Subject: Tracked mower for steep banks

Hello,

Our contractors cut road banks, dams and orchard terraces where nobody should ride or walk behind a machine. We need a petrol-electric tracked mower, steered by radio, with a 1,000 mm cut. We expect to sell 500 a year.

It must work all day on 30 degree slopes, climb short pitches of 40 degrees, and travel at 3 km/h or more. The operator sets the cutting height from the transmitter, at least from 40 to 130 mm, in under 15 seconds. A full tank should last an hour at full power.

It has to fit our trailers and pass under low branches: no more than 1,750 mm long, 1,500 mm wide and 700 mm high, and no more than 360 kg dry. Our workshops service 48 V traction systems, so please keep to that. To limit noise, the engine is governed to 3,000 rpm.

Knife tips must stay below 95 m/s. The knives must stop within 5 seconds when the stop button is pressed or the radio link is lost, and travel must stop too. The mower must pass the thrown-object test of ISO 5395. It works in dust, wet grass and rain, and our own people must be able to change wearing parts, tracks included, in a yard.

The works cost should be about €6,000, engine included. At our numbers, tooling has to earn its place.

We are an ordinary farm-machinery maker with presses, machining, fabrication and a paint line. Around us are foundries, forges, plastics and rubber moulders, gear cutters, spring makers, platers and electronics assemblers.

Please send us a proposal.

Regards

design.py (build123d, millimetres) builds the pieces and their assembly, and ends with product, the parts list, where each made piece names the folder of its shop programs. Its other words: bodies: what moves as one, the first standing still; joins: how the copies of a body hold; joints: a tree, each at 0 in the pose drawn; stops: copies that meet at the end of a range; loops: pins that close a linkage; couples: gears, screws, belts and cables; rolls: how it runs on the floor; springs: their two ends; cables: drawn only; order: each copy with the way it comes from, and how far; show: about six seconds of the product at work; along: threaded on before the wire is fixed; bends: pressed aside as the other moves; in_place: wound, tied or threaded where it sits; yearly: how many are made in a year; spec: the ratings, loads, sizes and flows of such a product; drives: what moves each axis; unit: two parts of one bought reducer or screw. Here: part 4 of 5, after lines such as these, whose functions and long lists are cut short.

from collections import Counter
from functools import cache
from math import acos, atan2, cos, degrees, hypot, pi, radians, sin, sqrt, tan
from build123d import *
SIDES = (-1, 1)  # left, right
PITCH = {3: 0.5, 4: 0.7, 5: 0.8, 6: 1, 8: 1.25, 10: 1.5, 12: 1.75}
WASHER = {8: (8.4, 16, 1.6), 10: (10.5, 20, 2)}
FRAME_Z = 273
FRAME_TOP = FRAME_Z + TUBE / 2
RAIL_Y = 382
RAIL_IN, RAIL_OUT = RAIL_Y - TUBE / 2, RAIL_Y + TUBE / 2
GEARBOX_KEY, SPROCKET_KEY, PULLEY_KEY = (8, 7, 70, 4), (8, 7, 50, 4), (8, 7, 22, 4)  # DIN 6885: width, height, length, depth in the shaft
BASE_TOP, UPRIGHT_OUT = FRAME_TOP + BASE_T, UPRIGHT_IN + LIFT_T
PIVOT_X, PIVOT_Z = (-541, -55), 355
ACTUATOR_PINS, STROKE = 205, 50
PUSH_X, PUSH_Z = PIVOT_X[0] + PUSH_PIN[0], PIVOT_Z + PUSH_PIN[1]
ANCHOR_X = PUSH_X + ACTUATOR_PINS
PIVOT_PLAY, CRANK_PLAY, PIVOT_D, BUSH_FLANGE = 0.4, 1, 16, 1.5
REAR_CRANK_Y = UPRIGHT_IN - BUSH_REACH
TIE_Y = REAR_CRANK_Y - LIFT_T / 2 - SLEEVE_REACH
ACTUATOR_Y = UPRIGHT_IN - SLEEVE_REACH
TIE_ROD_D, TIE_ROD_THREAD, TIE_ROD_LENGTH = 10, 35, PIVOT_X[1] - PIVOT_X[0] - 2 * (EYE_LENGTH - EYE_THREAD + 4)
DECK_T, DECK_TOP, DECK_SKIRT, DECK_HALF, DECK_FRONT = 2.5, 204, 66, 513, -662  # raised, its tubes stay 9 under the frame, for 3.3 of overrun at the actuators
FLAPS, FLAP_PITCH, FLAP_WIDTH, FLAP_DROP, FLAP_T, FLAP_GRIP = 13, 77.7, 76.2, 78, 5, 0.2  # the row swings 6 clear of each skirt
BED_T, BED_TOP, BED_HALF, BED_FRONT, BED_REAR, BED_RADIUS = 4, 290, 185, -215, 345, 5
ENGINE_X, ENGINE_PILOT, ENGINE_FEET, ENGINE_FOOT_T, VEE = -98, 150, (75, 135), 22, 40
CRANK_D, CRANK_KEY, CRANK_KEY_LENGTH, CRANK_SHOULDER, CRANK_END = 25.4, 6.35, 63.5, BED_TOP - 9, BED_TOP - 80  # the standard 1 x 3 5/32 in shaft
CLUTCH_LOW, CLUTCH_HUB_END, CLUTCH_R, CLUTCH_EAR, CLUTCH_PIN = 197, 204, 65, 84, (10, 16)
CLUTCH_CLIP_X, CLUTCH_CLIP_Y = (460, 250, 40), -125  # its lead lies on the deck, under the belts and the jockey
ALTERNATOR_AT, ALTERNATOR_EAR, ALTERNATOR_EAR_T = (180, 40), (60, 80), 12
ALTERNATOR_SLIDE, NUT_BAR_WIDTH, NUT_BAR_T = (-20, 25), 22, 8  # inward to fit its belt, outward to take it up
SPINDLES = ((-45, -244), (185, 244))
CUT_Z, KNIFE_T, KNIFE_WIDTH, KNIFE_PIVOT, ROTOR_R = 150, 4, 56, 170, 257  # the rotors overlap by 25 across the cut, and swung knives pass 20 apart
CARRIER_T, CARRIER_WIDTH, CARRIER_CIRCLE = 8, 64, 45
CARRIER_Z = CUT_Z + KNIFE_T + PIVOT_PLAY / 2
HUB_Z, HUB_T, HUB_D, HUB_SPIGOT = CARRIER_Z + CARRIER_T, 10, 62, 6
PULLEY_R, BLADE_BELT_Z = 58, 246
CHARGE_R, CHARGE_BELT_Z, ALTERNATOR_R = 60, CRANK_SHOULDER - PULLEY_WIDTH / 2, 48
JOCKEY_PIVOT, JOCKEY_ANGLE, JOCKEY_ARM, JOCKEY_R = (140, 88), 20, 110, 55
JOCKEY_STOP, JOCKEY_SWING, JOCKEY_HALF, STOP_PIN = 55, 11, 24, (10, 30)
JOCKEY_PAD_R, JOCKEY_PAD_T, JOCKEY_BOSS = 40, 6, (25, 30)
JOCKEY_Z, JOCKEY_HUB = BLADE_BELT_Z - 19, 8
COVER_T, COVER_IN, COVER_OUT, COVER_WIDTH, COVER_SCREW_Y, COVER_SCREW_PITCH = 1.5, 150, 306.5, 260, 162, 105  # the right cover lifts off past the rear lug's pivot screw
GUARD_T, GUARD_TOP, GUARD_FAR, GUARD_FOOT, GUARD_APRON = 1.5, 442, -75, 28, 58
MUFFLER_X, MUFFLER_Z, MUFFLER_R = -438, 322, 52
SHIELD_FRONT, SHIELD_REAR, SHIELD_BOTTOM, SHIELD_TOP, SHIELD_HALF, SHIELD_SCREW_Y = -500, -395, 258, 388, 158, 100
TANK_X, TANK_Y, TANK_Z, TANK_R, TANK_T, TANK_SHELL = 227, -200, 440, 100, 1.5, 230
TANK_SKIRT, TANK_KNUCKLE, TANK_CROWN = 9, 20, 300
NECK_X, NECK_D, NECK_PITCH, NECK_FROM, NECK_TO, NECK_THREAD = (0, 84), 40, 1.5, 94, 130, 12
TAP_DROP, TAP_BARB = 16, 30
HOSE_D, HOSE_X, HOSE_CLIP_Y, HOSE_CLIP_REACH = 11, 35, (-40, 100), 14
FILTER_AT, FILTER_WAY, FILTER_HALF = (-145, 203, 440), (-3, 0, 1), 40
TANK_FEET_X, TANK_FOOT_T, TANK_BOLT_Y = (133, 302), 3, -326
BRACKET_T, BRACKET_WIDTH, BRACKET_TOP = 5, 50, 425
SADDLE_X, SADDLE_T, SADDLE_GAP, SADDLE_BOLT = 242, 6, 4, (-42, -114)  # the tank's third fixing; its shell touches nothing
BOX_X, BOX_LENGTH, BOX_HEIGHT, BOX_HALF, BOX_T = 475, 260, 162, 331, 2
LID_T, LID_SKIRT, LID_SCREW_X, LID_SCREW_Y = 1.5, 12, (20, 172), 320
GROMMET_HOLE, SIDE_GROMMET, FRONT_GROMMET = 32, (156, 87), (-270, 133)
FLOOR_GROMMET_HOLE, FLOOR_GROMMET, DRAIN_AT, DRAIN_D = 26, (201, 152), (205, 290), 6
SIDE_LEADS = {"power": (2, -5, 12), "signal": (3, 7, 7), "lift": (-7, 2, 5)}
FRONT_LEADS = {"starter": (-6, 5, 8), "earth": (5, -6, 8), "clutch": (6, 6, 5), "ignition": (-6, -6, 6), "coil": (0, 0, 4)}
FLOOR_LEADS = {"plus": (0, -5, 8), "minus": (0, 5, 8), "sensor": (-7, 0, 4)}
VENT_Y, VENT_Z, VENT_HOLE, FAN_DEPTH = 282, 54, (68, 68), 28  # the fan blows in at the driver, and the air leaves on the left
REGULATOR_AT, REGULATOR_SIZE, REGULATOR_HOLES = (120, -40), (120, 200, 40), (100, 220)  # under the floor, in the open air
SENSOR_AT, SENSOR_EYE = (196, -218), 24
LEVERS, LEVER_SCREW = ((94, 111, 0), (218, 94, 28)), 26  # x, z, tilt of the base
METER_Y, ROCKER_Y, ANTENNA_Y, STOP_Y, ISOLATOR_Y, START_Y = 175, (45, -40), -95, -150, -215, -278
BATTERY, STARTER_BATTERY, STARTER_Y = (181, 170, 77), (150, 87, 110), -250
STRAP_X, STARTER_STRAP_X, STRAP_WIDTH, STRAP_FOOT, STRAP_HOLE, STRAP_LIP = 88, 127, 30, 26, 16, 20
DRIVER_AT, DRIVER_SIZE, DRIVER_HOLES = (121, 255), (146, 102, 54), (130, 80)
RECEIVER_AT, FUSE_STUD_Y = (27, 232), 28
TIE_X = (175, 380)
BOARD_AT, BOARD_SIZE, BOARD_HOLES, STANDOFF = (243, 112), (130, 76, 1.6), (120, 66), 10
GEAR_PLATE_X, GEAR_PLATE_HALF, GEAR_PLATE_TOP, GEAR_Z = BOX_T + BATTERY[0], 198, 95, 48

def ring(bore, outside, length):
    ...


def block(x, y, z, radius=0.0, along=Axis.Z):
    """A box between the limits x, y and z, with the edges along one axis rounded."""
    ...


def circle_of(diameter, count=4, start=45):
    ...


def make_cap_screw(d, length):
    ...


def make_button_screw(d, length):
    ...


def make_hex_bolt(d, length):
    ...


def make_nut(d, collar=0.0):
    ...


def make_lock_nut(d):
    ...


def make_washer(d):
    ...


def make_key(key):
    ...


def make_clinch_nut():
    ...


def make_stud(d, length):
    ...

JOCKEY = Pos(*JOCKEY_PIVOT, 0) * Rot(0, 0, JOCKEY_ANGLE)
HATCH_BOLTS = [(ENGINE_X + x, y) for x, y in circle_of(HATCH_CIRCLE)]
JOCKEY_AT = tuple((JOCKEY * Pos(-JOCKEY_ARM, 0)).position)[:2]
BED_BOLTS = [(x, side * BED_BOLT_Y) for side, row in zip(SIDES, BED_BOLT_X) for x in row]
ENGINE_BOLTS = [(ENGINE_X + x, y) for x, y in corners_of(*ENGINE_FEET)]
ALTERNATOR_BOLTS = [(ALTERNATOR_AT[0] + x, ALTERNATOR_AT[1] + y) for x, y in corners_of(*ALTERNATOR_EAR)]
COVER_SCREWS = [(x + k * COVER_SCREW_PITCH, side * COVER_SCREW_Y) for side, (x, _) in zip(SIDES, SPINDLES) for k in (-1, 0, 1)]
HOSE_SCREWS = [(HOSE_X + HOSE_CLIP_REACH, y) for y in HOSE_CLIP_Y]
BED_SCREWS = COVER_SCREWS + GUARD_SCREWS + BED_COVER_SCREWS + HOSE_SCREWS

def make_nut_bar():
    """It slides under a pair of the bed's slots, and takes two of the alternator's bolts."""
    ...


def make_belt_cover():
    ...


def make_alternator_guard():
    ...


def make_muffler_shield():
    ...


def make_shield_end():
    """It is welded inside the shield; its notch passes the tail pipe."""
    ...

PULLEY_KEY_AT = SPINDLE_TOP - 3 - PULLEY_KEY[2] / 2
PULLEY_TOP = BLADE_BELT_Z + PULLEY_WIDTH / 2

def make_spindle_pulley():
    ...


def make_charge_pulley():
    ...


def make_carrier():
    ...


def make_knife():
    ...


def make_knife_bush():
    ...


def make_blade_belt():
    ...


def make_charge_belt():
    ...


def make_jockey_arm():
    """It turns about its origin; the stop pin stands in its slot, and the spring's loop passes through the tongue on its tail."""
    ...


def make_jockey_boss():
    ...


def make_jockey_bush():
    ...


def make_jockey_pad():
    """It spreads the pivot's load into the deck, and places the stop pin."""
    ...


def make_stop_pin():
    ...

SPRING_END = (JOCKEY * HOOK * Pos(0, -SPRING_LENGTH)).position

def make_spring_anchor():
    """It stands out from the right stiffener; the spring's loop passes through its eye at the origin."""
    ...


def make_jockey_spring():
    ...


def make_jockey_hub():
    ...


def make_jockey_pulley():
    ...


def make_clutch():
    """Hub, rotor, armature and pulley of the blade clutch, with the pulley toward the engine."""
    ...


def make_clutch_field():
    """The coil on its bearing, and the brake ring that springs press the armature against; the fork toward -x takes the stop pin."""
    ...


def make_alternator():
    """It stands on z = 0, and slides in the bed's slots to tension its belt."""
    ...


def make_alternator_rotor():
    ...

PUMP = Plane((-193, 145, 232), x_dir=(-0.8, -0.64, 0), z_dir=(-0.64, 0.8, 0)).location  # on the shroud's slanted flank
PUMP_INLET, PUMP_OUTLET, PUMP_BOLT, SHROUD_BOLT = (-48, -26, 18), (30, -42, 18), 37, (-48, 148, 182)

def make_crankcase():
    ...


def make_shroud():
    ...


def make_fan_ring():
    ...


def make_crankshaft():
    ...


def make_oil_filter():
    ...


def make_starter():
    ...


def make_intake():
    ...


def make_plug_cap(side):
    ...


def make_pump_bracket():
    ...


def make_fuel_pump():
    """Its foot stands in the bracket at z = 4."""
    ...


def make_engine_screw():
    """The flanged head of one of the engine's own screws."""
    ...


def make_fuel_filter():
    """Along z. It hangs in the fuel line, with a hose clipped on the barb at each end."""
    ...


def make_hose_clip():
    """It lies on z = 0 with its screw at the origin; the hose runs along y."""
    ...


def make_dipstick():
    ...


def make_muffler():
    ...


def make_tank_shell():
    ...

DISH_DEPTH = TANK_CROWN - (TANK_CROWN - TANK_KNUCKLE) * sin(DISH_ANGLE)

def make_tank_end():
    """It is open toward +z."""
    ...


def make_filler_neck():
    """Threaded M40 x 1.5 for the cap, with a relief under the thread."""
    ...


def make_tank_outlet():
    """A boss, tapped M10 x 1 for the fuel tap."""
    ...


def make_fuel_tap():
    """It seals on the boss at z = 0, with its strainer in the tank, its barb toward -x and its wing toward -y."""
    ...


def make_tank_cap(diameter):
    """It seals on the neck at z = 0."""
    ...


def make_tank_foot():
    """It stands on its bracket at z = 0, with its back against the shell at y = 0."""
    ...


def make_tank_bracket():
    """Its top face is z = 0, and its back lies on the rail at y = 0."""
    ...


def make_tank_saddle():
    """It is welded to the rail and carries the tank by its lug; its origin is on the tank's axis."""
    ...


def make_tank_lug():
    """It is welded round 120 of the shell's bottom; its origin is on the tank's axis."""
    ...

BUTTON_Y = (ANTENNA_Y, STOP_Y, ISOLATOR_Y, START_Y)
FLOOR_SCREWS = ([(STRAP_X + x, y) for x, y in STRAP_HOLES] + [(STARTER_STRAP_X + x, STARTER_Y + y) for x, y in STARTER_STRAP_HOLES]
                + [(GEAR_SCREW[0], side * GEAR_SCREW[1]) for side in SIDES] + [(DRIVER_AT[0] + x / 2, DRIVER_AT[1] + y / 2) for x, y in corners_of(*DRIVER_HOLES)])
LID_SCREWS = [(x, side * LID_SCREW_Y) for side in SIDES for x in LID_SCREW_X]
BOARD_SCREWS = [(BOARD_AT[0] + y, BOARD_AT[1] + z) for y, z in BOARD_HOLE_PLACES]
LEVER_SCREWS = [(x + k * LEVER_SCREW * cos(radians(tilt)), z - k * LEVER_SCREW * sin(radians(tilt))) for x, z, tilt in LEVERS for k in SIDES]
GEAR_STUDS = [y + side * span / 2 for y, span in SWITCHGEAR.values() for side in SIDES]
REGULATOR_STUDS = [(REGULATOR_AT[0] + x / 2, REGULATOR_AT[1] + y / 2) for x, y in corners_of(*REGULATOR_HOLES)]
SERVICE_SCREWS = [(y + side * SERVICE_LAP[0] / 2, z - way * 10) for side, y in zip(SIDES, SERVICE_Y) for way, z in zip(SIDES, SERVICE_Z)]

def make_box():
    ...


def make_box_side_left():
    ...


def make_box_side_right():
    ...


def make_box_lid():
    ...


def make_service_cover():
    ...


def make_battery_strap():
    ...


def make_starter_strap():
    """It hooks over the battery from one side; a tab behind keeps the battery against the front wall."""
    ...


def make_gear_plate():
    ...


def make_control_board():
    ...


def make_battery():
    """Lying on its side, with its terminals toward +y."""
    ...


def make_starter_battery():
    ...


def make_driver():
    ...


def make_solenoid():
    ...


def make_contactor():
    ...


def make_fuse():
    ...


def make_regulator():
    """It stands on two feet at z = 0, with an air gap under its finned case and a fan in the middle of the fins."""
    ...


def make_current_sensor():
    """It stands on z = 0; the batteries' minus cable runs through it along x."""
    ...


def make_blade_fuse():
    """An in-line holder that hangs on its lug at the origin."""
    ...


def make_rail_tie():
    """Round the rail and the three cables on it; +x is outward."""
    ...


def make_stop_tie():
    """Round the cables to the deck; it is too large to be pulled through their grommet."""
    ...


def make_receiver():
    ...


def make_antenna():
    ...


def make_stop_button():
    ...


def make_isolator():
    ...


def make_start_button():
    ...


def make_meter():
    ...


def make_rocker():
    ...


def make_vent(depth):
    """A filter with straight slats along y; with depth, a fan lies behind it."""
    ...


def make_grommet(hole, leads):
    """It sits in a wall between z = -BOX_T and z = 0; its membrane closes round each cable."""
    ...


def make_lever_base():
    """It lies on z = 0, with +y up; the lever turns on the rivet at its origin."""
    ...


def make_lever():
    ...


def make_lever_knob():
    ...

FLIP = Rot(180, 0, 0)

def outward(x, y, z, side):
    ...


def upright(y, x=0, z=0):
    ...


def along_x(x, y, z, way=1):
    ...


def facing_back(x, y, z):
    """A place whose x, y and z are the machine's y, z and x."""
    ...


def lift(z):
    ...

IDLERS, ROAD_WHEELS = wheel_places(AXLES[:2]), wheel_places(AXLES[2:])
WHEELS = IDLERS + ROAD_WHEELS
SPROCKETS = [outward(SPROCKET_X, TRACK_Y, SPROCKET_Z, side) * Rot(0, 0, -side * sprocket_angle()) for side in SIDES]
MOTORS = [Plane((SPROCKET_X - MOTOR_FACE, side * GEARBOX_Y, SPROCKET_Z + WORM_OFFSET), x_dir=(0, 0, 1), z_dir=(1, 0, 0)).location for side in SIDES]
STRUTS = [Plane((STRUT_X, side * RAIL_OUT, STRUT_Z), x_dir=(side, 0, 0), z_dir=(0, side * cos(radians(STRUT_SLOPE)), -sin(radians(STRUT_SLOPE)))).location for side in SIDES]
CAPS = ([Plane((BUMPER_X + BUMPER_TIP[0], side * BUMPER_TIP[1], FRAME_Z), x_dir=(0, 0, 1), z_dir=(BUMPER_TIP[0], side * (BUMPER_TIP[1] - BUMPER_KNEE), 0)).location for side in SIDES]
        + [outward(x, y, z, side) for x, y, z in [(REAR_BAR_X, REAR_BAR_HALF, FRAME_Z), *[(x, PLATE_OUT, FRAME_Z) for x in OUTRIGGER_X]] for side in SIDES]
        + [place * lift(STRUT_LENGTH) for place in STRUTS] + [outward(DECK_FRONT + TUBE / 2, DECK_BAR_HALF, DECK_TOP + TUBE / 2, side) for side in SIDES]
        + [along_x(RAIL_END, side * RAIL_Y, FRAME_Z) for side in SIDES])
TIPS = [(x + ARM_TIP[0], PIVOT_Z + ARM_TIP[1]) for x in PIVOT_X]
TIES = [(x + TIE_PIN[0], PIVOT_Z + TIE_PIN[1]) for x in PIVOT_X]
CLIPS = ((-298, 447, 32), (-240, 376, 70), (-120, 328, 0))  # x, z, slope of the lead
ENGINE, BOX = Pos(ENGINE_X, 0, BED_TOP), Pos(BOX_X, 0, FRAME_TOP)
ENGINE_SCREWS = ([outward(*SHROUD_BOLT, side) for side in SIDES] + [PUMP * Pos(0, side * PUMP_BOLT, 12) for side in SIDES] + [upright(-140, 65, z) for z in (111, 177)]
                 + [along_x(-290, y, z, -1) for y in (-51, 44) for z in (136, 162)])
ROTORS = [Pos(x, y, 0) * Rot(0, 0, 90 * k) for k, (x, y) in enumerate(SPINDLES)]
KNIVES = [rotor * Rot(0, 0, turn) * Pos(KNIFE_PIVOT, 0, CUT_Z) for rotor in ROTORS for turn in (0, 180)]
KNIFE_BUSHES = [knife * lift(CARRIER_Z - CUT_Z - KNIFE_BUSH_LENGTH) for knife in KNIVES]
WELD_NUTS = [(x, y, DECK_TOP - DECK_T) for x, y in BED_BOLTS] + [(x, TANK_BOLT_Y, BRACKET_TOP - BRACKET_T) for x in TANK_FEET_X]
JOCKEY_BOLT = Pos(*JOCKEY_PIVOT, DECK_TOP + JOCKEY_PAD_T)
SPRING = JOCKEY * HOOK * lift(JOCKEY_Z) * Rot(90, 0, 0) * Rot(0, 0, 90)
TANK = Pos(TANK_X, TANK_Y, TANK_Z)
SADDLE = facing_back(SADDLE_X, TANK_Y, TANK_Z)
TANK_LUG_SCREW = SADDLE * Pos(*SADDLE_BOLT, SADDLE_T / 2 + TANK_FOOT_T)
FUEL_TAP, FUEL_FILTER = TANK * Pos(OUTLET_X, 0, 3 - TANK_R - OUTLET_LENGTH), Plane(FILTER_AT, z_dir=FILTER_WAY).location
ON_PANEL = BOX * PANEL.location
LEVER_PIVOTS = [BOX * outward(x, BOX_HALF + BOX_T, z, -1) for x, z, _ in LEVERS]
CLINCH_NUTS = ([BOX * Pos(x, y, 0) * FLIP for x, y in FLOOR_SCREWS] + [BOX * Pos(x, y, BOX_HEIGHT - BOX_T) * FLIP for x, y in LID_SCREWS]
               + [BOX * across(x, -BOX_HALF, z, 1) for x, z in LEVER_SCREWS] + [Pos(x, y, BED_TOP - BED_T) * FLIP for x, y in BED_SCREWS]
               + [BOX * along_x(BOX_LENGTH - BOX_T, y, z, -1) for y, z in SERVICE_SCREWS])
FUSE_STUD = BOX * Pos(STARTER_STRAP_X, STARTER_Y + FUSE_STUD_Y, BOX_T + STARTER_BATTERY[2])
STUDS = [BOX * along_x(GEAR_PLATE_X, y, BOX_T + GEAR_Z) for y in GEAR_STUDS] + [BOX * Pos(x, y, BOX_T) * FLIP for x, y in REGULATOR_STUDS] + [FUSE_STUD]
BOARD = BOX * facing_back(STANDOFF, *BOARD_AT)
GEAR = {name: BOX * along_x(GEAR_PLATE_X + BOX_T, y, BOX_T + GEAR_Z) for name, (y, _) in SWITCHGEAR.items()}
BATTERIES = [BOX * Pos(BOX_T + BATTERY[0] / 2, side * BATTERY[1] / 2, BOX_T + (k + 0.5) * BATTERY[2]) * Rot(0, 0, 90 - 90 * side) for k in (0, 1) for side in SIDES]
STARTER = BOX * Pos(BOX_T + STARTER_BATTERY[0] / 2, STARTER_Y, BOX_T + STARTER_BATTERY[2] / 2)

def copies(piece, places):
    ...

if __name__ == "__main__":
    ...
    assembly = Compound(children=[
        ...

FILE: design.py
        *copies(make_key(PULLEY_KEY), [at * Pos(12.5 - PULLEY_KEY[3], 0, PULLEY_KEY_AT) for at in ROTORS]),  # Pulley key
        *copies(make_spindle_pulley(), ROTORS),  # Spindle pulley
        *copies(ring(11, 34, 3), [at * lift(PULLEY_TOP) for at in ROTORS]),  # Pulley washer
        *copies(make_hex_bolt(10, 25), [at * lift(PULLEY_TOP + 3) for at in ROTORS]),  # Pulley bolt with thread lock
        *copies(make_carrier(), [at * lift(CARRIER_Z + CARRIER_T / 2) for at in ROTORS]),  # Knife carrier
        *copies(make_hex_bolt(8, 16), [at * Pos(x, y, CARRIER_Z) * FLIP for at in ROTORS for x, y in circle_of(CARRIER_CIRCLE)]),  # Carrier bolt with thread lock
        *copies(make_knife(), KNIVES),  # Knife
        *copies(make_knife_bush(), KNIFE_BUSHES),  # Knife bush
        *copies(make_hex_bolt(12, 35), [at * FLIP for at in KNIFE_BUSHES]),  # Knife bolt
        *copies(make_lock_nut(12), [at * lift(HUB_Z - CUT_Z) for at in KNIVES]),  # Knife nut
        JOCKEY * lift(JOCKEY_Z) * make_jockey_arm(),  # Jockey arm-1
        JOCKEY_BOLT * lift(BUSH_FLANGE) * make_jockey_boss(),  # Jockey boss-1
        JOCKEY_BOLT * make_jockey_bush(),  # Jockey bush-1
        JOCKEY * lift(DECK_TOP + JOCKEY_PAD_T / 2) * make_jockey_pad(),  # Jockey pad-1
        Pos(*JOCKEY_PIVOT, DECK_TOP - DECK_T) * FLIP * make_hex_bolt(10, 55),  # Jockey pivot bolt-1
        JOCKEY * Pos(-JOCKEY_STOP, 0, DECK_TOP) * make_stop_pin(),  # Jockey stop pin-1
        Pos(*JOCKEY_AT, BLADE_BELT_Z) * make_jockey_hub(),  # Jockey pulley hub-1
        Pos(*JOCKEY_AT, BLADE_BELT_Z) * make_jockey_pulley(),  # Jockey pulley-1
        Pos(*JOCKEY_AT, BLADE_BELT_Z + JOCKEY_HUB) * make_hex_bolt(8, 30),  # Jockey pulley bolt with thread lock-1
        SPRING * make_jockey_spring(),  # Jockey spring-1
        Pos(SPRING_END.X, SPRING_END.Y, JOCKEY_Z) * make_spring_anchor(),  # Spring anchor-1
        lift(BLADE_BELT_Z) * make_blade_belt(),  # Blade belt-1
        lift(CHARGE_BELT_Z) * make_charge_belt(),  # Alternator belt-1
        ENGINE * make_crankcase(),  # Engine-1
        ENGINE * make_shroud(),  # Engine shroud-1
        ENGINE * make_fan_ring(),  # Fan screen ring-1
        ENGINE * make_crankshaft(),  # Crankshaft-1
        ENGINE * make_oil_filter(),  # Oil filter-1
        ENGINE * make_starter(),  # Starter motor-1
        ENGINE * make_intake(),  # Intake-1
        ENGINE * make_plug_cap(-1),  # Left plug cap-1
        ENGINE * make_plug_cap(1),  # Right plug cap-1
        ENGINE * make_pump_bracket(),  # Fuel pump bracket-1
        ENGINE * PUMP * make_fuel_pump(),  # Fuel pump-1
        *copies(make_engine_screw(), [ENGINE * at for at in ENGINE_SCREWS]),  # Engine screw
        FUEL_FILTER * make_fuel_filter(),  # Fuel filter-1
        ENGINE * make_dipstick(),  # Dipstick-1
        ENGINE * make_muffler(),  # Muffler-1
        *copies(make_hex_bolt(10, 25), [Pos(x, y, BED_TOP - BED_T) * FLIP for x, y in ENGINE_BOLTS]),  # Engine bolt with thread lock
        Pos(ENGINE_X, 0, 0) * block((CRANK_D / 2 - 3.6, CRANK_D / 2 - 3.6 + CRANK_KEY), (-CRANK_KEY / 2, CRANK_KEY / 2), (CRANK_END + 3, CRANK_END + 3 + CRANK_KEY_LENGTH)),  # Crankshaft key-1
        Pos(ENGINE_X, 0, CHARGE_BELT_Z) * make_charge_pulley(),  # Crankshaft pulley-1
        Pos(ENGINE_X, 0, 0) * make_clutch(),  # Clutch-1
        Pos(ENGINE_X, 0, 0) * make_clutch_field(),  # Clutch field-1
        Pos(ENGINE_X, 0, CLUTCH_HUB_END - 4) * ring(11.6, 36, 4),  # Crankshaft washer-1
        Pos(ENGINE_X, 0, CLUTCH_HUB_END - 4) * FLIP * make_hex_bolt(11.11, 38.1),  # Crankshaft bolt-1
        Pos(*ALTERNATOR_AT, BED_TOP) * make_alternator(),  # Alternator-1
        Pos(*ALTERNATOR_AT, BED_TOP) * make_alternator_rotor(),  # Alternator rotor-1
        *copies(make_nut_bar(), [Pos(ALTERNATOR_AT[0], ALTERNATOR_AT[1] + side * ALTERNATOR_EAR[1], BED_TOP - BED_T - NUT_BAR_T / 2) for side in SIDES]),  # Alternator nut bar
        *copies(make_washer(8), [Pos(x, y, BED_TOP + ALTERNATOR_EAR_T) for x, y in ALTERNATOR_BOLTS]),  # Alternator washer
        *copies(make_hex_bolt(8, 25), [Pos(x, y, BED_TOP + ALTERNATOR_EAR_T + WASHER[8][2]) for x, y in ALTERNATOR_BOLTS]),  # Alternator bolt with thread lock
        *copies(make_belt_cover(), [Pos(x, 0, BED_TOP) * Rot(0, 0, 90 * side) for side, (x, _) in zip(SIDES, SPINDLES)]),  # Belt cover
        Pos(SPINDLES[1][0], 0, BED_TOP) * make_alternator_guard(),  # Alternator guard-1
        *copies(make_hose_clip(), [Pos(x, y, BED_TOP) for x, y in HOSE_SCREWS]),  # Hose clip
        *copies(make_button_screw(5, 10), [Pos(x, y, BED_TOP + COVER_T + GUARD_T * ((x, y) in COVER_SCREWS[3:])) for x, y in BED_SCREWS]),  # Cover screw with thread lock
        Pos(MUFFLER_X, 0, MUFFLER_Z) * make_muffler_shield(),  # Muffler shield-1
        *copies(make_shield_end(), [upright(side * (SHIELD_HALF - GUARD_T), MUFFLER_X, MUFFLER_Z) for side in SIDES]),  # Shield end
        *copies(make_button_screw(6, 12), [along_x(SHIELD_FRONT, side * SHIELD_SCREW_Y, MUFFLER_Z, -1) for side in SIDES]),  # Shield screw

        *copies(make_tank_bracket(), [Pos(x, -RAIL_IN, BRACKET_TOP) for x in TANK_FEET_X]),  # Tank bracket
        SADDLE * make_tank_saddle(),  # Tank saddle-1
        TANK * make_tank_shell(),  # Tank shell-1
        *copies(make_tank_end(), [TANK * along_x(way * (TANK_SHELL / 2 + DISH_DEPTH + TANK_SKIRT), 0, 0, -way) for way in SIDES]),  # Tank end
        *copies(make_filler_neck(), [TANK * Pos(x, 0, 0) for x in NECK_X]),  # Filler neck
        FUEL_TAP * make_tank_outlet(),  # Tank outlet-1
        FUEL_TAP * make_fuel_tap(),  # Fuel tap-1
        SADDLE * lift((SADDLE_T + TANK_FOOT_T) / 2) * make_tank_lug(),  # Tank lug-1
        *copies(make_tank_foot(), [Pos(x, TANK_Y - TANK_R, BRACKET_TOP) for x in TANK_FEET_X]),  # Tank foot
        TANK * Pos(NECK_X[0], 0, NECK_TO) * Rot(0, 0, 55) * make_tank_cap(68),  # Fuel cap-1
        TANK * Pos(NECK_X[1], 0, NECK_TO) * make_tank_cap(60),  # Fuel gauge cap-1
        *copies(make_cap_screw(8, 16), [Pos(x, TANK_BOLT_Y, BRACKET_TOP + TANK_FOOT_T) for x in TANK_FEET_X]),  # Tank screw with thread lock
        TANK_LUG_SCREW * make_washer(8),  # Tank lug washer-1
        TANK_LUG_SCREW * lift(WASHER[8][2]) * make_cap_screw(8, 20),  # Tank lug screw with thread lock-1

        BOX * make_box(),  # Electrical box-1
        BOX * Pos(0, -BOX_HALF, 0) * make_box_side_left(),  # Left box side-1
        BOX * Pos(0, BOX_HALF, 0) * make_box_side_right(),  # Right box side-1
        BOX * lift(BOX_HEIGHT) * make_box_lid(),  # Box lid-1
        BOX * facing_back(BOX_LENGTH + LID_T / 2, 0, 0) * make_service_cover(),  # Service cover-1
        *copies(make_clinch_nut(), CLINCH_NUTS),  # Clinch nut
        *copies(make_cap_screw(5, 8), [BOX * Pos(x, y, 2 * BOX_T) for x, y in FLOOR_SCREWS]),  # Floor screw
        *copies(make_button_screw(5, 8), [BOX * Pos(x, y, BOX_HEIGHT + LID_T) for x, y in LID_SCREWS] + [BOX * along_x(BOX_LENGTH + LID_T, y, z) for y, z in SERVICE_SCREWS]),  # Lid screw
        *copies(make_grommet(GROMMET_HOLE, SIDE_LEADS), [BOX * upright(y, *SIDE_GROMMET) for y in (-BOX_HALF - BOX_T, BOX_HALF)]),  # Grommet
        BOX * facing_back(BOX_T, *FRONT_GROMMET) * make_grommet(GROMMET_HOLE, FRONT_LEADS),  # Front grommet-1
        BOX * Pos(*FLOOR_GROMMET, BOX_T) * make_grommet(FLOOR_GROMMET_HOLE, FLOOR_LEADS),  # Floor grommet-1
        BOX * along_x(BOX_LENGTH, VENT_Y, VENT_Z) * make_vent(FAN_DEPTH),  # Filter fan-1
        BOX * along_x(BOX_LENGTH, -VENT_Y, VENT_Z) * make_vent(12),  # Exit filter-1
        *copies(make_battery(), BATTERIES),  # Battery
        STARTER * make_starter_battery(),  # Starter battery-1
        BOX * Pos(STRAP_X, 0, BOX_T) * make_battery_strap(),  # Battery strap-1
        BOX * Pos(STARTER_STRAP_X, STARTER_Y, BOX_T) * make_starter_strap(),  # Starter battery strap-1
        BOX * Pos(*DRIVER_AT, BOX_T) * make_driver(),  # Motor driver-1
        BOX * Pos(*RECEIVER_AT, BOX_T) * make_receiver(),  # Radio receiver-1
        *copies(ring(3, 4.2, STANDOFF), [BOX * along_x(0, y, z) for y, z in BOARD_SCREWS]),  # Standoff
        BOARD * make_control_board(),  # Control board-1
        *copies(make_cap_screw(3, 8), [BOX * along_x(STANDOFF + BOARD_SIZE[2], y, z) for y, z in BOARD_SCREWS]),  # Board screw
        BOX * Pos(GEAR_PLATE_X, 0, BOX_T) * make_gear_plate(),  # Switchgear plate-1
        *copies(make_stud(5, 12), STUDS),  # Switchgear stud
        *copies(make_lock_nut(5), [at * lift(BOX_T + 2) for at in STUDS]),  # Switchgear nut
        GEAR["solenoid"] * make_solenoid(),  # Starter solenoid-1
        GEAR["contactor"] * make_contactor(),  # Main contactor-1
        GEAR["fuse"] * make_fuse(),  # Main fuse-1
        FUSE_STUD * lift(BOX_T) * make_blade_fuse(),  # Battery fuse-1
        GEAR["charge fuse"] * make_fuse(),  # Charge fuse-1
        BOX * Pos(*REGULATOR_AT) * FLIP * make_regulator(),  # Charge regulator-1
        BOX * Pos(*SENSOR_AT, BOX_T) * make_current_sensor(),  # Current sensor-1
        ON_PANEL * Pos(0, METER_Y) * make_meter(),  # Voltmeter-1
        *copies(make_rocker(), [ON_PANEL * Pos(0, y) for y in ROCKER_Y]),  # Rocker switch
        ON_PANEL * Pos(0, ANTENNA_Y) * make_antenna(),  # Antenna-1
        ON_PANEL * Pos(0, STOP_Y) * make_stop_button(),  # Emergency stop button-1
        ON_PANEL * Pos(0, ISOLATOR_Y) * make_isolator(),  # Battery isolator-1
        ON_PANEL * Pos(0, START_Y) * make_start_button(),  # Start button-1
        *copies(make_nut(22), [ON_PANEL * Pos(0, y, -BOX_T) * FLIP for y in BUTTON_Y]),  # Panel nut
        *copies(make_lever_base(), [at * Rot(0, 0, -tilt) for at, (_, _, tilt) in zip(LEVER_PIVOTS, LEVERS)]),  # Control lever base
        *copies(make_lever(), LEVER_PIVOTS),  # Control lever
        *copies(make_lever_knob(), LEVER_PIVOTS),  # Control lever knob
        *copies(make_cap_screw(5, 8), [BOX * outward(x, BOX_HALF + BOX_T + 3, z, -1) for x, z in LEVER_SCREWS]),  # Lever screw
        *copies(make_rail_tie(), [Plane((x, side * RAIL_Y, FRAME_Z), x_dir=(0, side, 0), z_dir=(side, 0, 0)).location for side in SIDES for x in TIE_X]),  # Rail cable tie
        BOX * facing_back(BOX_T + 6, *FRONT_GROMMET) * make_stop_tie(),  # Strain relief cable tie-1
    ])


# The product

HANDS = ("left", "right")
X, Y, UP, DOWN, FORWARD = [1, 0, 0], [0, 1, 0], [0, 0, 1], [0, 0, -1], [-1, 0, 0]
OUT = ([0, -1, 0], [0, 1, 0])
IN = OUT[::-1]
YELLOW, BLACK, RED, RUBBER, STEEL = "#fdb813 paint", "#1b1c1e plastic", "#c8242b plastic", "black rubber", "mild steel S235"
ENGINE_NAME = "V-twin petrol engine 586 cc 11 kW 3000 rpm, vertical 25.4 mm shaft, electric start, 12 V charging coil, muffler"
GEARBOX_NAME = "NMRV 063 worm gearbox 30:1, 25 mm hollow output, 110 mm servo flange"
MOTOR_NAME = "brushless servo motor 110 frame 48 V 1500 W 4.8 N m 3000 rpm with encoder and 8 N m brake"
ACTUATOR_NAME = "linear actuator 12 V 3 A 2000 N 5 mm/s, 50 mm stroke, self-locking screw, end switches, suppressed motor"
ALTERNATOR_NAME = "permanent-magnet alternator 56 V 4000 W with SPA pulley"
CLUTCH_NAME = "electromagnetic blade clutch 12 V 4 A 80 N m with 8 N m spring brake, 25.4 mm keyed bore, SPA pulley"
LEVER_NAME = "throttle control lever with friction pivot, for a Bowden cable"
JOCKEY_NAME = "flat idler pulley 110 mm with sealed ball bearing, bushed to an 8 mm bore"
ENGINE_PARTS = ("Engine", "Engine shroud", "Fan screen ring", "Oil filter", "Starter motor", "Intake", "Left plug cap", "Right plug cap", "Fuel pump bracket", "Fuel pump", "Dipstick", "Muffler")
SHOW_RUN = 900


def made(name, material=STEEL, finish=YELLOW, **more):
    return {name: {"folder": name.lower().replace(" ", "_"), "material": material, "finish": finish, **more}}


def unit(name, what, finish, material, grams, **more):
    return {name: {"bought": what, "finish": finish, "material": material, "grams": grams, **more}}


def standard(what, *names, finish="blackened steel"):
    return {name: {"bought": what, "finish": finish} for name in names}


def thread(male, d, start, end, pitch=None):
    return {"male": male, "d": d, "pitch": pitch or PITCH[d], "from": list(start), "to": list(end)}


def these(name, *numbers):
    return [f"{name}-{k}" for k in numbers]


def first(name, count, after=0):
    return these(name, *range(after + 1, after + count + 1))


def nth(k, *names):
    """The copy with index k, from 0, of each piece."""
    return [f"{name}-{k + 1}" for name in names]


def hand(k, name, count):
    """The left or right copies of a piece that has count on each side."""
    return first(name, count, k * count)


def joined(how, ones, others):
    return [[a, b, how] for a in ones for b in others]


def put(names, way=None, travel=60):
    step = {"put": [names] if isinstance(names, str) else names}
    return {**step, "from": list(way), "travel": travel} if way else step


def led(names, *moves):
    return {**put(names), "path": [list(move) for move in moves]}


def group(name, *steps):
    return {"group": name, "steps": list(steps)}


def spot(place, x=0.0, y=0.0, z=0.0):
    return [round(v, 2) for v in (place * Pos(x, y, z)).position]


def axis(place, way=1):
    return [round(way * v, 4) + 0 for v in Plane(place).z_dir]


def hinge(name, on, moves, at, about, **more):
    return {"name": name, "type": "hinge", "on": on, "moves": moves, "at": list(at), "axis": about, **more}


def cable(d, finish, *runs):
    """Runs (body, point, point, ...) along straight lines, with each corner eased as far as its legs allow."""
    bodies, points = zip(*[(run[0], Vector(*p)) for run in runs for p in run[1:]])
    legs = [b - a for a, b in zip(points, points[1:])]
    room = [leg.length * (0.9 if k in (0, len(legs) - 1) else 0.45) for k, leg in enumerate(legs)]
    through = [(bodies[0], points[0], legs[0])]
    for k, (before, after) in enumerate(zip(legs, legs[1:]), 1):
        ease = min(room[k - 1], room[k], max(40, 6 * d))
        through += [(bodies[k], points[k] - before.normalized() * ease, before), (bodies[k], points[k] + after.normalized() * ease, after)]
    through.append((bodies[-1], points[-1], legs[-1]))
    return {"d": d, "finish": finish, "through": [[body, [round(v, 1) for v in p], [round(v, 3) for v in leg.normalized()]] for body, p, leg in through]}


def wheel_copy(k):
    return f"Idler wheel-{k + 1}" if k < len(IDLERS) else f"Road wheel-{k + 1 - len(IDLERS)}"


def wheel_hand(k):
    return int(WHEELS[k].position.Y > 0)


def wheel_axle(k):
    station = k % 4 // 2 if k < len(IDLERS) else 2 + (k - len(IDLERS)) % 8 // 2
    return (nth(wheel_hand(k), "Front axle") + hand(wheel_hand(k), "Axle", 5))[station]


def wheel_name(k):
    return wheel_copy(k).lower().replace("-", " ")


LEVER_NUTS = first("Clinch nut", len(LEVER_SCREWS), len(FLOOR_SCREWS + LID_SCREWS))
BED_NUTS = first("Clinch nut", len(BED_SCREWS), len(FLOOR_SCREWS + LID_SCREWS + LEVER_SCREWS))
SERVICE_NUTS = first("Clinch nut", len(SERVICE_SCREWS), len(CLINCH_NUTS) - len(SERVICE_SCREWS))
DECK_NUTS, BRACKET_NUTS = first("Weld nut", len(BED_BOLTS)), first("Weld nut", len(TANK_FEET_X), len(BED_BOLTS))
*HATCH_NUTS, SADDLE_NUT = first("Weld nut", len(HATCH_BOLTS) + 1, len(WELD_NUTS))
DECK_CLIPS = first("Cable clip", len(CLUTCH_CLIP_X), 2 * len(CLIPS))
REGULATOR_FIXINGS = [first(name, len(REGULATOR_STUDS), len(GEAR_STUDS)) for name in ("Switchgear stud", "Switchgear nut")]
CURTAINS = ("front curtain", "rear curtain")

def side_bodies(k):
    side = HANDS[k]
    return {
        f"{side} sprocket": nth(k, "Sprocket", "Drive shaft", "Gearbox key", "Sprocket spacer", "Gearbox worm wheel")
        + [copy for name in ("Sprocket key", "Sprocket washer", "Sprocket bolt with thread lock") for copy in hand(k, name, 2)],
        f"{side} motor rotor": nth(k, "Drive motor rotor", "Gearbox worm"),
        f"{side} rear crank": nth(k, "Rear crank") + nth(k + 2, "Eye sleeve", "Eye washer", "Eye nut", "Eye screw"),
        f"{side} tie rod": nth(k, "Tie rod") + hand(k, "Tie rod eye", 2) + hand(k, "Tie rod nut", 2),
        f"{side} actuator": nth(k, "Lift actuator"),
        f"{side} actuator rod": nth(k, "Lift actuator rod"),
        f"{side} rotor": nth(k, "Spindle", "Spindle spacer", "Pulley key", "Spindle pulley", "Pulley washer", "Pulley bolt with thread lock", "Knife carrier") + hand(k, "Carrier bolt with thread lock", 4)
        + [copy for name in ("Spindle bearing 2RS inner ring", "Knife bush", "Knife bolt", "Knife nut") for copy in hand(k, name, 2)],
    }


def side_joints(k):
    side, s = HANDS[k], SIDES[k]
    return [
        hinge(f"{side} track", "frame", f"{side} sprocket", spot(SPROCKETS[k]), OUT[0]),
        hinge(f"{side} motor", "frame", f"{side} motor rotor", spot(MOTORS[k]), X),
        hinge(f"{side} rear crank", "frame", f"{side} rear crank", (PIVOT_X[1], s * REAR_CRANK_Y, PIVOT_Z), Y),
        hinge(f"{side} tie rod", "front crank", f"{side} tie rod", (TIES[0][0], s * TIE_Y, TIES[0][1]), Y),
        hinge(f"{side} actuator swing", "frame", f"{side} actuator", (ANCHOR_X, s * ACTUATOR_Y, PUSH_Z), Y),
        {"name": f"{side} lift", "type": "slide", "on": f"{side} actuator", "moves": f"{side} actuator rod", "at": [PUSH_X, s * ACTUATOR_Y, PUSH_Z], "axis": X, "range": [0, STROKE]},
        hinge(f"{side} spindle", "deck", f"{side} rotor", (*SPINDLES[k], DECK_TOP), DOWN),
    ]


def side_loops(k):
    side, s = HANDS[k], SIDES[k]
    return [
        {"between": [f"{side} actuator rod", "front crank"], "at": [PUSH_X, s * ACTUATOR_Y, PUSH_Z], "axis": Y},
        {"between": [f"{side} tie rod", f"{side} rear crank"], "at": [TIES[1][0], s * TIE_Y, TIES[1][1]], "axis": Y},
        {"between": ["deck", f"{side} rear crank"], "at": [TIPS[1][0], s * REAR_CRANK_Y, TIPS[1][1]], "axis": Y},
    ]


def side_joins(k):
    """Welds are MIG: fillets, and a butt seam along the tank."""
    rail, plates = nth(k, "Rail"), nth(k, "Inner track plate", "Outer track plate")
    return [
        *joined("weld", rail, first("Cross member", 2) + ["Bumper-1"] + hand(k, "Outrigger", 2) + nth(k, "Strut", "Gearbox stay", "Rear rail")),
        *joined("weld", nth(k, "Rear rail"), ["Cross member-2", "Rear bar-1"]),
        *joined("weld", plates, hand(k, "Outrigger", 2) + hand(k, "Axle", 5) + hand(k, "Track frame web", 2) + nth(k, "Tension anchor")),
        *joined("weld", plates[:1], nth(k, "Strut")),
        *joined("weld", nth(k, "Gearbox plate"), nth(k, "Gearbox stay") + hand(k, "Outrigger", 2)[1:]),
        *joined("weld", nth(k, "Cage hoop"), first("Cage bar", 2) + hand(k, "Cage foot", 2)),
        *joined("weld", nth(k, "Lift base", "Lift upright"), hand(k, "Gusset", 2) + nth(k, "Tower gusset")),
        *joined("weld", nth(k, "Lift upright"), nth(k, "Lift base", "Tower rib")),
        *joined("weld", nth(k, "Front crank"), nth(0, "Crank tube", "Push bar") + nth(k, "Crank stub")),
        *joined("weld", ["Push bar-1"], nth(k, "Actuator fork")),
        *joined("weld", ["Deck-1"], nth(k, "Deck stiffener") + these("Curtain ear", k + 1, k + 3)),
        *joined("weld", nth(k, "Deck stiffener"), ["Deck bar-1", *these("Deck lug", k + 1, k + 3)]),
        *joined("weld", ["Tank shell-1"], nth(k, "Tank end", "Filler neck", "Tank foot")),
        *joined("weld", nth(k, "Tank bracket"), ["Rail-1", BRACKET_NUTS[k]]),
        *joined("press", hand(k, "Spindle bearing 2RS outer ring", 2), nth(k, "Spindle housing")),
        *joined("press", hand(k, "Spindle bearing 2RS inner ring", 2), nth(k, "Spindle")),
        *joined("snap", nth(k, "Spindle circlip"), nth(k, "Spindle housing")),
        *joined("press", nth(k, "Crank bush"), nth(k, "Lift upright")),
        *joined("snap", nth(k, "Access plug"), nth(k, "Outer track plate")),
        *joined("press", nth(k, "Curtain rod"), hand(k, "Curtain cap", 2) + hand(k, "Curtain flap", FLAPS)),
        *[[f"Tube cap-{2 * n + k + 1}", tube, "press"] for n, tube in enumerate(["Bumper-1", "Rear bar-1", *hand(k, "Outrigger", 2), *nth(k, "Strut"), "Deck bar-1", *rail])],
        *joined("crimp", rail, hand(k, "Rivet nut", 3) + these("Rivet nut", 7 + 2 * k)),
        *joined("crimp", ["Rear bar-1"], these("Rivet nut", 8 + 2 * k)),
        *joined("glue", nth(k, "Lift upright"), hand(k, "Cable clip", 3)),
        *joined("weld", ["Electrical box-1"], [f"{HANDS[k].title()} box side-1"]),
        *joined("press", [f"{HANDS[k].title()} box side-1"], first("Clinch nut", 2, len(FLOOR_SCREWS) + 2 * k)),
    ]


def wheel_joins(k):
    """The inner ring slides onto its axle, between the shoulder and the circlip."""
    wheel, axle = wheel_copy(k), wheel_axle(k)
    joins = [[f"Wheel bearing 2RS outer ring-{k + 1}", wheel, "press"], [f"Wheel circlip-{k + 1}", wheel, "snap"], [f"Axle circlip-{k + 1}", axle, "snap"]]
    return joins + ([[f"Hub cap-{k + 1 - len(IDLERS)}", wheel, "snap"]] if k >= len(IDLERS) else [])


def track_frame_steps(k):
    return [put(hand(k, "Outrigger", 2) + nth(k, "Gearbox stay"), OUT[k]), put(nth(k, "Gearbox plate"), OUT[k], 130), put(nth(k, "Inner track plate"), OUT[k], 70), put(nth(k, "Strut"), UP, 80),
            put(hand(k, "Axle", 5), OUT[k], 70), put(hand(k, "Track frame web", 2), OUT[k], 60), put(nth(k, "Outer track plate"), OUT[k], 60), put(nth(k, "Tension anchor"), OUT[k], 70)]


def track_drive_steps(k):
    side, s = HANDS[k], SIDES[k]
    return [
        put(these("Tube cap", k + 3, k + 5, k + 7), OUT[k], 30), put(nth(k, "Tube cap"), axis(CAPS[k]), 30), put(nth(k + 12, "Tube cap"), X, 30), led(nth(k + 8, "Tube cap"), [13 * v for v in axis(STRUTS[k])], (-70, 0, 0), (0, 0, 300)),
        led(nth(k, "Gearbox", "Gearbox worm wheel", "Gearbox worm"), (0, -s * 3.3, 0), (0, 0, 200)), *[put(hand(k, name, 4), OUT[k], 30) for name in ("Gearbox washer", "Gearbox bolt with thread lock")],
        put(nth(k, "Sprocket spacer"), OUT[k], 70), put(nth(k, "Sprocket"), UP, 200),
        group(f"{side} drive shaft", put(nth(k, "Drive shaft")), put(nth(k, "Gearbox key"), axis(SPROCKETS[k] * Rot(0, 90, 0)), 15)), put(f"@{side} drive shaft", IN[k], 230),
        put(hand(k, "Sprocket key", 2), OUT[k], 60),
        *[put(nth(2 * k + end, name), way, 30) for end, way in enumerate((OUT[k], IN[k])) for name in ("Sprocket washer", "Sprocket bolt with thread lock")], put(nth(k, "Access plug"), OUT[k], 60),
        put(nth(k, "Drive motor", "Drive motor rotor"), FORWARD, 60), put(hand(k, "Motor screw with thread lock", 4), FORWARD, 240),
        group(f"{side} tensioner", put(nth(k, "Tension block")), put(nth(k, "Front axle"), OUT[k], 90), put(nth(k, "Tension screw"), X, 50), put(nth(2 * k, "Tension nut"), X, 70)),
        put(f"@{side} tensioner", FORWARD, 220), led(nth(2 * k + 1, "Tension nut"), (30, 0, 0), (0, 0, 150)),
    ]


def wheel_steps(k):
    way, name = axis(WHEELS[k]), wheel_name(k)
    back = axis(WHEELS[k], -1)
    return [group(name, put(wheel_copy(k)), put(nth(k, "Wheel bearing 2RS inner ring", "Wheel bearing 2RS outer ring"), back, 40), put(nth(k, "Wheel circlip"), back, 30)),
            put(f"@{name}", way, 45), put(nth(k, "Axle circlip"), way, 30), *([put(nth(k - len(IDLERS), "Hub cap"), way, 20)] if k >= len(IDLERS) else [])]


def rotor_steps(k):
    side, bearings = HANDS[k], [nth(2 * k + n, "Spindle bearing 2RS inner ring", "Spindle bearing 2RS outer ring") for n in (0, 1)]
    return [
        group(f"{side} spindle", put(nth(k, "Spindle housing")), put(bearings[0], UP, 80), put(nth(k, "Spindle spacer"), UP, 60), put(bearings[1], UP, 40), put(nth(k, "Spindle circlip"), UP, 30),
              put(nth(k, "Spindle"), DOWN, 100), led(nth(k, "Pulley key"), [6 * v for v in axis(ROTORS[k] * Rot(0, 90, 0))], (0, 0, 50))),
        put(f"@{side} spindle", UP, 150), put(hand(k, "Spindle housing bolt", 4), UP, 100), put(hand(k, "Spindle housing nut", 4), DOWN, 70),
        *[put(nth(k, name), UP, 80) for name in ("Spindle pulley", "Pulley washer", "Pulley bolt with thread lock")],
        group(f"{side} cutter", put(nth(k, "Knife carrier")), *[put(hand(k, name, 2), DOWN, 50) for name in ("Knife", "Knife bush", "Knife bolt")], put(hand(k, "Knife nut", 2), UP, 25)),
        put(f"@{side} cutter", DOWN, 60), put(hand(k, "Carrier bolt with thread lock", 4), DOWN, 50),
    ]


def curtain_steps(k):
    rod, caps = f"Curtain rod-{k + 1}", hand(k, "Curtain cap", 2)
    return [*[put(ear, way) for ear, way in zip(hand(k, "Curtain ear", 2), OUT)], put(rod, OUT[0], 1100), {"put": hand(k, "Curtain flap", FLAPS), "along": rod}, *[put(cap, way, 30) for cap, way in zip(caps, OUT)]]


def lift_bracket_steps(k):
    return group(f"{HANDS[k]} lift bracket", put(nth(k, "Lift base")), put(nth(k, "Lift upright"), UP), put(hand(k, "Gusset", 2) + nth(k, "Tower gusset"), OUT[k], 70), put(nth(k, "Tower rib"), OUT[k], 70),
                 put(nth(k, "Crank bush"), IN[k], 30), put(hand(k, "Cable clip", 3), OUT[k], 70))


def pinned(screw, washer, nut, way):
    """A screw that comes from one way, and its washer and nut from the other."""
    back = [-v for v in way]
    return [put(screw, way, 50), put(washer, back, 30), put(nut, back, 25)]


def linkage_steps(k):
    side, (eyes, nuts) = HANDS[k], [hand(k, name, 2) for name in ("Tie rod eye", "Tie rod nut")]
    return [
        group(f"{side} rear crank", put(nth(k, "Rear crank")), put(nth(k, "Pivot bush"), OUT[k], 20), put(nth(k + 4, "Pivot bush"), IN[k], 20)), 
        led(f"@{side} rear crank", (0, 0, 45), (-130, 0, 0), (0, 0, 150)),
        *pinned(*nth(k, "Pivot screw", "Pivot washer", "Pivot nut"), OUT[k]), *pinned(*nth(k + 4, "Pivot screw", "Pivot washer", "Pivot nut"), IN[k]),
        group(f"{side} tie rod", put(nth(k, "Tie rod")), put(nuts[0], FORWARD, 40), put(nuts[1], X, 40), put(eyes[0], FORWARD, 30), put(eyes[1], X, 30),
              put(nth(k + 4, "Eye sleeve"), IN[k], 30), put(nth(k + 2, "Eye sleeve"), OUT[k], 30)),
        led(f"@{side} tie rod", (40, 0, 0), (0, 0, 120)), *pinned(*nth(k + 2, "Eye screw", "Eye washer", "Eye nut"), OUT[k]),
        put(nth(k + 4, "Eye washer"), OUT[k], 30), put(nth(k + 4, "Eye screw"), OUT[k], 50), put(nth(k + 4, "Eye nut"), IN[k], 25),
        group(f"{side} actuator", put(nth(k, "Lift actuator", "Lift actuator rod")), put(nth(k, "Eye sleeve"), OUT[k], 30), put(nth(k + 6, "Eye sleeve"), IN[k], 30)),
        put(f"@{side} actuator", UP, 90), *pinned(*nth(k, "Eye screw", "Eye washer", "Eye nut"), OUT[k]), put(nth(k, "Push bar screw with thread lock"), OUT[k], 55),
    ]


def bolted_down(k, count, after=0):
    return [led(first(name, count, after + k * count), (0, 0, 40), (0, SIDES[k] * 90, 0), (0, 0, 300)) for name in ("Frame washer", "Frame screw with thread lock")]


def box_side_steps(k):
    side = f"{HANDS[k].title()} box side"
    return [group(side.lower(), put(f"{side}-1"), put(first("Clinch nut", 2, len(FLOOR_SCREWS) + 2 * k), DOWN, 20), *[put(LEVER_NUTS, IN[k], 20)] * (k == 0)),
            put(f"@{side.lower()}", OUT[k], 40)]


def wound(name):
    return {"put": [name], "in_place": "wound"}


def behind(x, z):
    """From left to right along the box's floor, under the switchgear and its service opening."""
    return [(x, -200, z), (x, 200, z)]


def side_cables(k):
    """From the motor's terminal box, and from the actuator by its clips, along the rail and through the side grommet."""
    side = SIDES[k]

    def at(*points):
        return [(x, side * y, z) for x, y, z in points]

    def clipped(x, z, slope):
        return [(x + way * 20 * cos(radians(slope)), UPRIGHT_OUT + 5.5, z - way * 20 * sin(radians(slope))) for way in SIDES]

    def grommet(lead, outside, inside):
        x, z, _ = SIDE_LEADS[lead]
        return [(BOX_X + SIDE_GROMMET[0] + x, y, FRAME_TOP + SIDE_GROMMET[1] + z) for y in (outside, inside)]

    x = BOX_X + SIDE_GROMMET[0]
    power, signal, lead = (
        ([(708, -255, 345), (708, -190, 301.5), (708, 150, 301.5), (708, 228, 385), (632, 228, 356)],
         [(718, -240, 365), *behind(718.5, 299), (716, 236, 392), (660, 250, 385), (646, 250, 350)],
         [(712, -236, 385), *behind(725.5, 298), (724, 222, 385), (660, 222, 400), (487, 218, 376)]),
        ([(x + 8, 270, 349)], [(x + 8, 250, 349)], [(560, 275, 385), (487, 226, 376)]))[k]
    tower, knee, sill = [clipped(*clip) for clip in CLIPS]
    return [
        cable(12, RUBBER, ("frame", *at((52, 445, 344), (85, 386, 300), (470, 386, 300), (560, 392, 335), *grommet("power", 392, 285 + 10 * k)), *power)),
        cable(7, RUBBER, ("frame", *at((70, 445, 359), (100, 372, 297), (450, 372, 297), (540, 378, 350), *grommet("signal", 378, 295)), *signal)),
        cable(5, RUBBER, (f"{HANDS[k]} actuator", *at((ANCHOR_X - 32, ACTUATOR_Y + 20, PUSH_Z + 58))),
              ("frame", *at((-372, 356, 500), *tower, (-276, 384, 440), (-254, 384, 412), *knee, (-200, 351, 332), *sill, (-92, 398, 335), (-10, 397, 296), (470, 397, 296), (565, 380, 345), *grommet("lift", 370, 300)), *lead)),
    ]


def wire(d, finish, *points):
    return cable(d, finish, ("frame", *points))


def to_deck(lead, finish, inside, on_deck, loop=None):
    """Out through the front grommet, and in a hanging loop to the deck."""
    across, up, d = FRONT_LEADS[lead]
    y, z = FRONT_GROMMET[0] + across, FRAME_TOP + FRONT_GROMMET[1] + up
    loop = loop or [(405 + up, -120 + 2 * across, 255), (370, -58 + across, 335 + up)]
    return cable(d, finish, ("frame", *inside, (BOX_X + 55, y, z), (428 + up, y, z), (420 + up, y + 50, 300)), ("deck", *loop, *on_deck))


def from_regulator(lead, finish, at, *inside):
    """From its right end, up through the floor's grommet."""
    u, v, d = FLOOR_LEADS[lead]
    x, y = BOX_X + FLOOR_GROMMET[0] + u, FLOOR_GROMMET[1] + v
    return wire(d, finish, (at, REGULATOR_AT[1] + REGULATOR_SIZE[1] / 2, 262), (at, 125, 258), (x, y, 255), (x, y, 335), *inside)


def to_panel(socket, y, x, z):
    """Two cores from a socket (y, z) of the board, over the switchgear plate, to the back of a unit in the panel."""
    return wire(4, RUBBER, (493, *socket), (560, 219, 437), (x, 219, z), (x, y + 6, z), spot(ON_PANEL, 0, y, -32 if y in BUTTON_Y else -26))


HOSE_Z, CLUTCH_LEAD_Z = BED_TOP + HOSE_D / 2 + 2, DECK_TOP + 5.5
CABLES = [
    *side_cables(0), *side_cables(1),
    # 48 V: the four batteries in series, then fuse, isolator and contactor to the driver; the minus cable passes through the current sensor
    *[wire(8, RUBBER, (501.5, s * 175, 333.5), (508, s * 182, 372), (501.5, s * 175, 410.5)) for s in SIDES],
    wire(8, RUBBER, (633.5, -176, 410.5), (668, -200, 432), (667, -100, 434), (667, 100, 434), (668, 200, 432), (633.5, 176, 410.5)),
    wire(8, RED, (633.5, 176, 333.5), (636, 214, 375), (706, 214, 388), (704, 70, 390), (672, 39, 364)),
    wire(8, RED, (672, 11, 364), (716, -25, 392), (716, -165, 388), (690, -212, 365), (681, -211, 402)),
    wire(8, RED, (681, -219, 402), (664, -282, 345), (712, -215, 345), (712, -150, 384), (700, -100, 392), (684, -76, 376)),
    wire(8, RED, (684, -48, 376), (722, 0, 386), (722, 195, 386), (680, 212, 392), (646, 213, 350)),
    wire(8, RUBBER, (633.5, -176, 333.5), (636, -218, 319), (716, -218, 319), (697, -150, 300), (697, 195, 300), (686, 250, 350), (680, 299, 388), (642, 299, 350)),
    # Charging: under the cross member to the regulator, and from it through its fuse onto the fused side of the 48 V rail
    cable(16, RUBBER, ("frame", (595, -140, 268), (595, -255, 242), (440, -250, 236)), ("deck", (445, -110, 290), (410, -10, 375), (310, 5, 380), (250, 22, 380))),
    from_regulator("plus", RED, 640, (712, 160, 372), (700, 128, 396), (672, 124, 364)),
    wire(8, RED, (672, 96, 364), (692, 75, 393), (692, 25, 393), (674, 9, 367)),
    from_regulator("minus", RUBBER, 625, (680, 215, 372), (668, 290, 392), (640, 299, 349)),
    from_regulator("sensor", RUBBER, 610, (693, 135, 335), (691, 100, 309), (691, -190, 309), (677, -208, 305)),
    # 12 V: starter and its earth, ignition and clutch, then the fuse that feeds the board and takes the charging coil, and the board's return
    wire(8, RED, (496, -218, 411), (525, -190, 418), (620, -190, 402), (678, -205, 396), (681, -162, 377)),
    to_deck("starter", RUBBER, [(681, -138, 377), (712, -165, 386), (705, -240, 386), (630, -272, 432)], [(42, -60, 338), (35, 140, 360), (-44, 150, 370)]),
    to_deck("earth", RUBBER, [(496, -282, 411), (560, -316, 416), (648, -314, 424), (642, -240, 424)], [(70, -54, 329), (18, -50, 322)]),
    to_deck("ignition", RUBBER, [(493, 276, 376), (560, 285, 400), (700, 236, 398), *behind(724, 306)[::-1], (690, -270, 378), (645, -296, 425)], [(30, -62, 332), (36, -140, 400), (-14, -125, 435)]),
    to_deck("clutch", RUBBER, [(493, 292, 376), (560, 295, 405), (694, 240, 404), *behind(718, 306)[::-1], (684, -255, 390), (640, -264, 432)],
            [(CLUTCH_CLIP_X[0] + 45, CLUTCH_CLIP_Y, CLUTCH_LEAD_Z), (CLUTCH_CLIP_X[2] - 55, CLUTCH_CLIP_Y, CLUTCH_LEAD_Z), (ENGINE_X + 44, -44, CLUTCH_LEAD_Z)], [(425, -280, 222), (520, -270, 211)]),
    wire(4, RED, (499, -219, 411), (520, -221, 420), (558, -222, 418)),
    to_deck("coil", RED, [(575, -222, 429), (580, -228, 448), (615, -245, 448), (610, -272, 428)], [(44, -56, 342), (38, -146, 404), (-14, -135, 440)]),
    wire(4, RED, (585, -222, 429), (610, -205, 446), (660, -205, 420), (712, -210, 360), *behind(712, 310), (700, 215, 385), (660, 196, 402), (560, 192, 380), (493, 192, 376)),
    wire(4, RUBBER, (498, -282, 411), (540, -246, 412), (650, -240, 414), (706, -222, 360), *behind(706, 310), (694, 219, 385), (660, 201, 402), (560, 197, 380), (493, 197, 376)),
    # Signals: driver, receiver and antenna; power switch, stop button, start button and engine switch; contactor coil, solenoid coil, voltmeter and fan
    wire(7, RUBBER, (493, 278, 437), (560, 272, 437), (630, 260, 400), (640, 259, 347)),
    wire(4, RUBBER, (499, 232, 310), (520, 240, 380), (530, 263, 437), (493, 264, 437)),
    wire(3, RUBBER, (499, 245, 310), (505, 225, 365), (667, 245, 384), (667, ANTENNA_Y + 6, 384), spot(ON_PANEL, 0, ANTENNA_Y, -12)),
    to_panel((194, 437), ROCKER_Y[0], 668, 395), to_panel((206, 437), STOP_Y, 669, 387), to_panel((231, 437), START_Y, 665, 390), to_panel((279, 376), ROCKER_Y[1], 664, 397),
    wire(4, RUBBER, (493, 219, 437), (560, 208, 430), (667, 232, 379), (667, -20, 379), (672, -37, 358)),
    wire(4, RUBBER, (493, 257, 376), (560, 250, 400), (664, 205, 403), (664, -112, 403), (678, -131, 352)),
    wire(4, RUBBER, spot(ON_PANEL, 0, METER_Y, -18), (672, 185, 395), (660, 214, 385), (638, 214, 348)),
    wire(3, RUBBER, (493, 252, 437), (540, 256, 446), (580, 305, 440), (690, 310, 410), (715, 305, 381)),
    # Throttle and choke Bowden cables, which sag behind the tank for the deck's travel
    cable(5, RUBBER, ("frame", (542, -339, 388), (455, -344, 404), (445, -235, 325), (425, -110, 345), (398, -88, 458)), ("deck", (190, -88, 470), (80, -80, 455), (10, -76, 440))),
    cable(5, RUBBER, ("frame", (662, -339, 386), (630, -348, 426), (448, -345, 424), (455, -235, 335), (433, -104, 352), (398, -84, 468)), ("deck", (190, -86, 480), (80, -66, 460), (14, -60, 448))),
    # Braided fuel hose: from the tap in a loop for the deck's travel, through two clips to the filter, and on to pump and carburettor. It is pushed over each barb and clipped, and drawn from tip to tip
    cable(HOSE_D, RUBBER, ("frame", spot(FUEL_TAP, -TAP_BARB, 0, -TAP_DROP), (125, TANK_Y, 313), (85, -280, 318)),
          ("deck", (HOSE_X - 10, -260, 312), (HOSE_X, -110, HOSE_Z), (HOSE_X, 145, HOSE_Z), (20, 225, 345), spot(FUEL_FILTER, z=-FILTER_HALF - 50), spot(FUEL_FILTER, z=-FILTER_HALF))),
    cable(HOSE_D, RUBBER, ("deck", spot(FUEL_FILTER, z=FILTER_HALF), (-225, 205, 470), spot(ENGINE * PUMP, *PUMP_INLET))),
    cable(HOSE_D, RUBBER, ("deck", spot(ENGINE * PUMP, *PUMP_OUTLET), (-348, 128, 468), (-378, 105, 460), (-372, 76, 450))),
]

product = {
    "name": "Tracked remote-control lawn mower",
    "yearly": 500,
    "pieces": {
        **made("Rail"), **made("Rear rail"), **made("Cross member"), **made("Rear bar"), **made("Bumper"), **made("Outrigger"), **made("Strut"), **made("Gearbox stay"), **made("Gearbox plate"),
        **made("Inner track plate"), **made("Outer track plate"), **made("Tension anchor"), **made("Cage hoop"), **made("Cage bar"), **made("Cage foot"),
        # The welded axles are powder coated with the chassis, under masking caps that leave their ends bright; these are greased and waxed. The loose front axles are plated.
        **made("Axle", "structural steel S355", "steel"), **made("Front axle", "structural steel S355", "zinc steel"), **made("Tension block", finish="blackened steel"),
        **made("Idler wheel", "PA6-GF30", BLACK), **made("Road wheel", "PA6-GF30", "#26282c plastic"), **made("Hub cap", "PP", "#26282c plastic"),
        **made("Sprocket", "ductile iron", "black paint"), **made("Drive shaft", "alloy steel 42CrMo4", "zinc steel"), **made("Sprocket spacer", "free-cutting steel 11SMnPb30", "zinc steel"),
        **made("Lift base"), **made("Lift upright"), **made("Gusset"), **made("Tower gusset"), **made("Tower rib"), **made("Front crank", "structural steel S355"), **made("Rear crank", "structural steel S355"),
        **made("Crank tube"), **made("Push bar"), **made("Crank stub", "structural steel S355"), **made("Actuator fork"), **made("Tie rod eye"),
        **made("Tie rod", "structural steel S355", threads=[thread(True, TIE_ROD_D, (s * TIE_ROD_LENGTH / 2, 0, 0), (s * (TIE_ROD_LENGTH / 2 - TIE_ROD_THREAD), 0, 0)) for s in SIDES]),
        **made("Crank bush", "acetal (POM)", BLACK), **made("Pivot bush", "phosphor bronze", "bronze"), **made("Eye sleeve", "alloy steel 42CrMo4", "zinc steel"),
        **made("Deck"), **made("Deck hatch", "steel DC01"), **made("Deck bar"), **made("Deck stiffener"), **made("Deck lug"), **made("Curtain ear"), **made("Curtain rod"), **made("Curtain flap", "rubber EPDM", RUBBER),
        **made("Engine bed"), **made("Bed end"), **made("Bed cover", "steel DC01"), **made("Clutch stop pin"), **made("Alternator nut bar", finish="zinc steel"),
        **made("Jockey pad"), **made("Jockey stop pin"), **made("Spring anchor"), **made("Jockey arm", finish="zinc steel"), **made("Jockey boss", finish="zinc steel"),
        **made("Jockey bush", "phosphor bronze", "bronze"), **made("Jockey spring", "spring steel", "zinc steel"),
        **made("Spindle housing", "aluminium 6061-T6", "aluminium"), **made("Spindle", "steel C45", "zinc steel"), **made("Spindle spacer", "free-cutting steel 11SMnPb30", "zinc steel"),
        **made("Spindle pulley", "cast iron", "blackened steel"), **made("Crankshaft pulley", "cast iron", "blackened steel"),
        **made("Knife carrier", "structural steel S355", "zinc steel"), **made("Knife", "alloy steel 42CrMo4", "black paint"), **made("Knife bush", "alloy steel 42CrMo4", "zinc steel"),
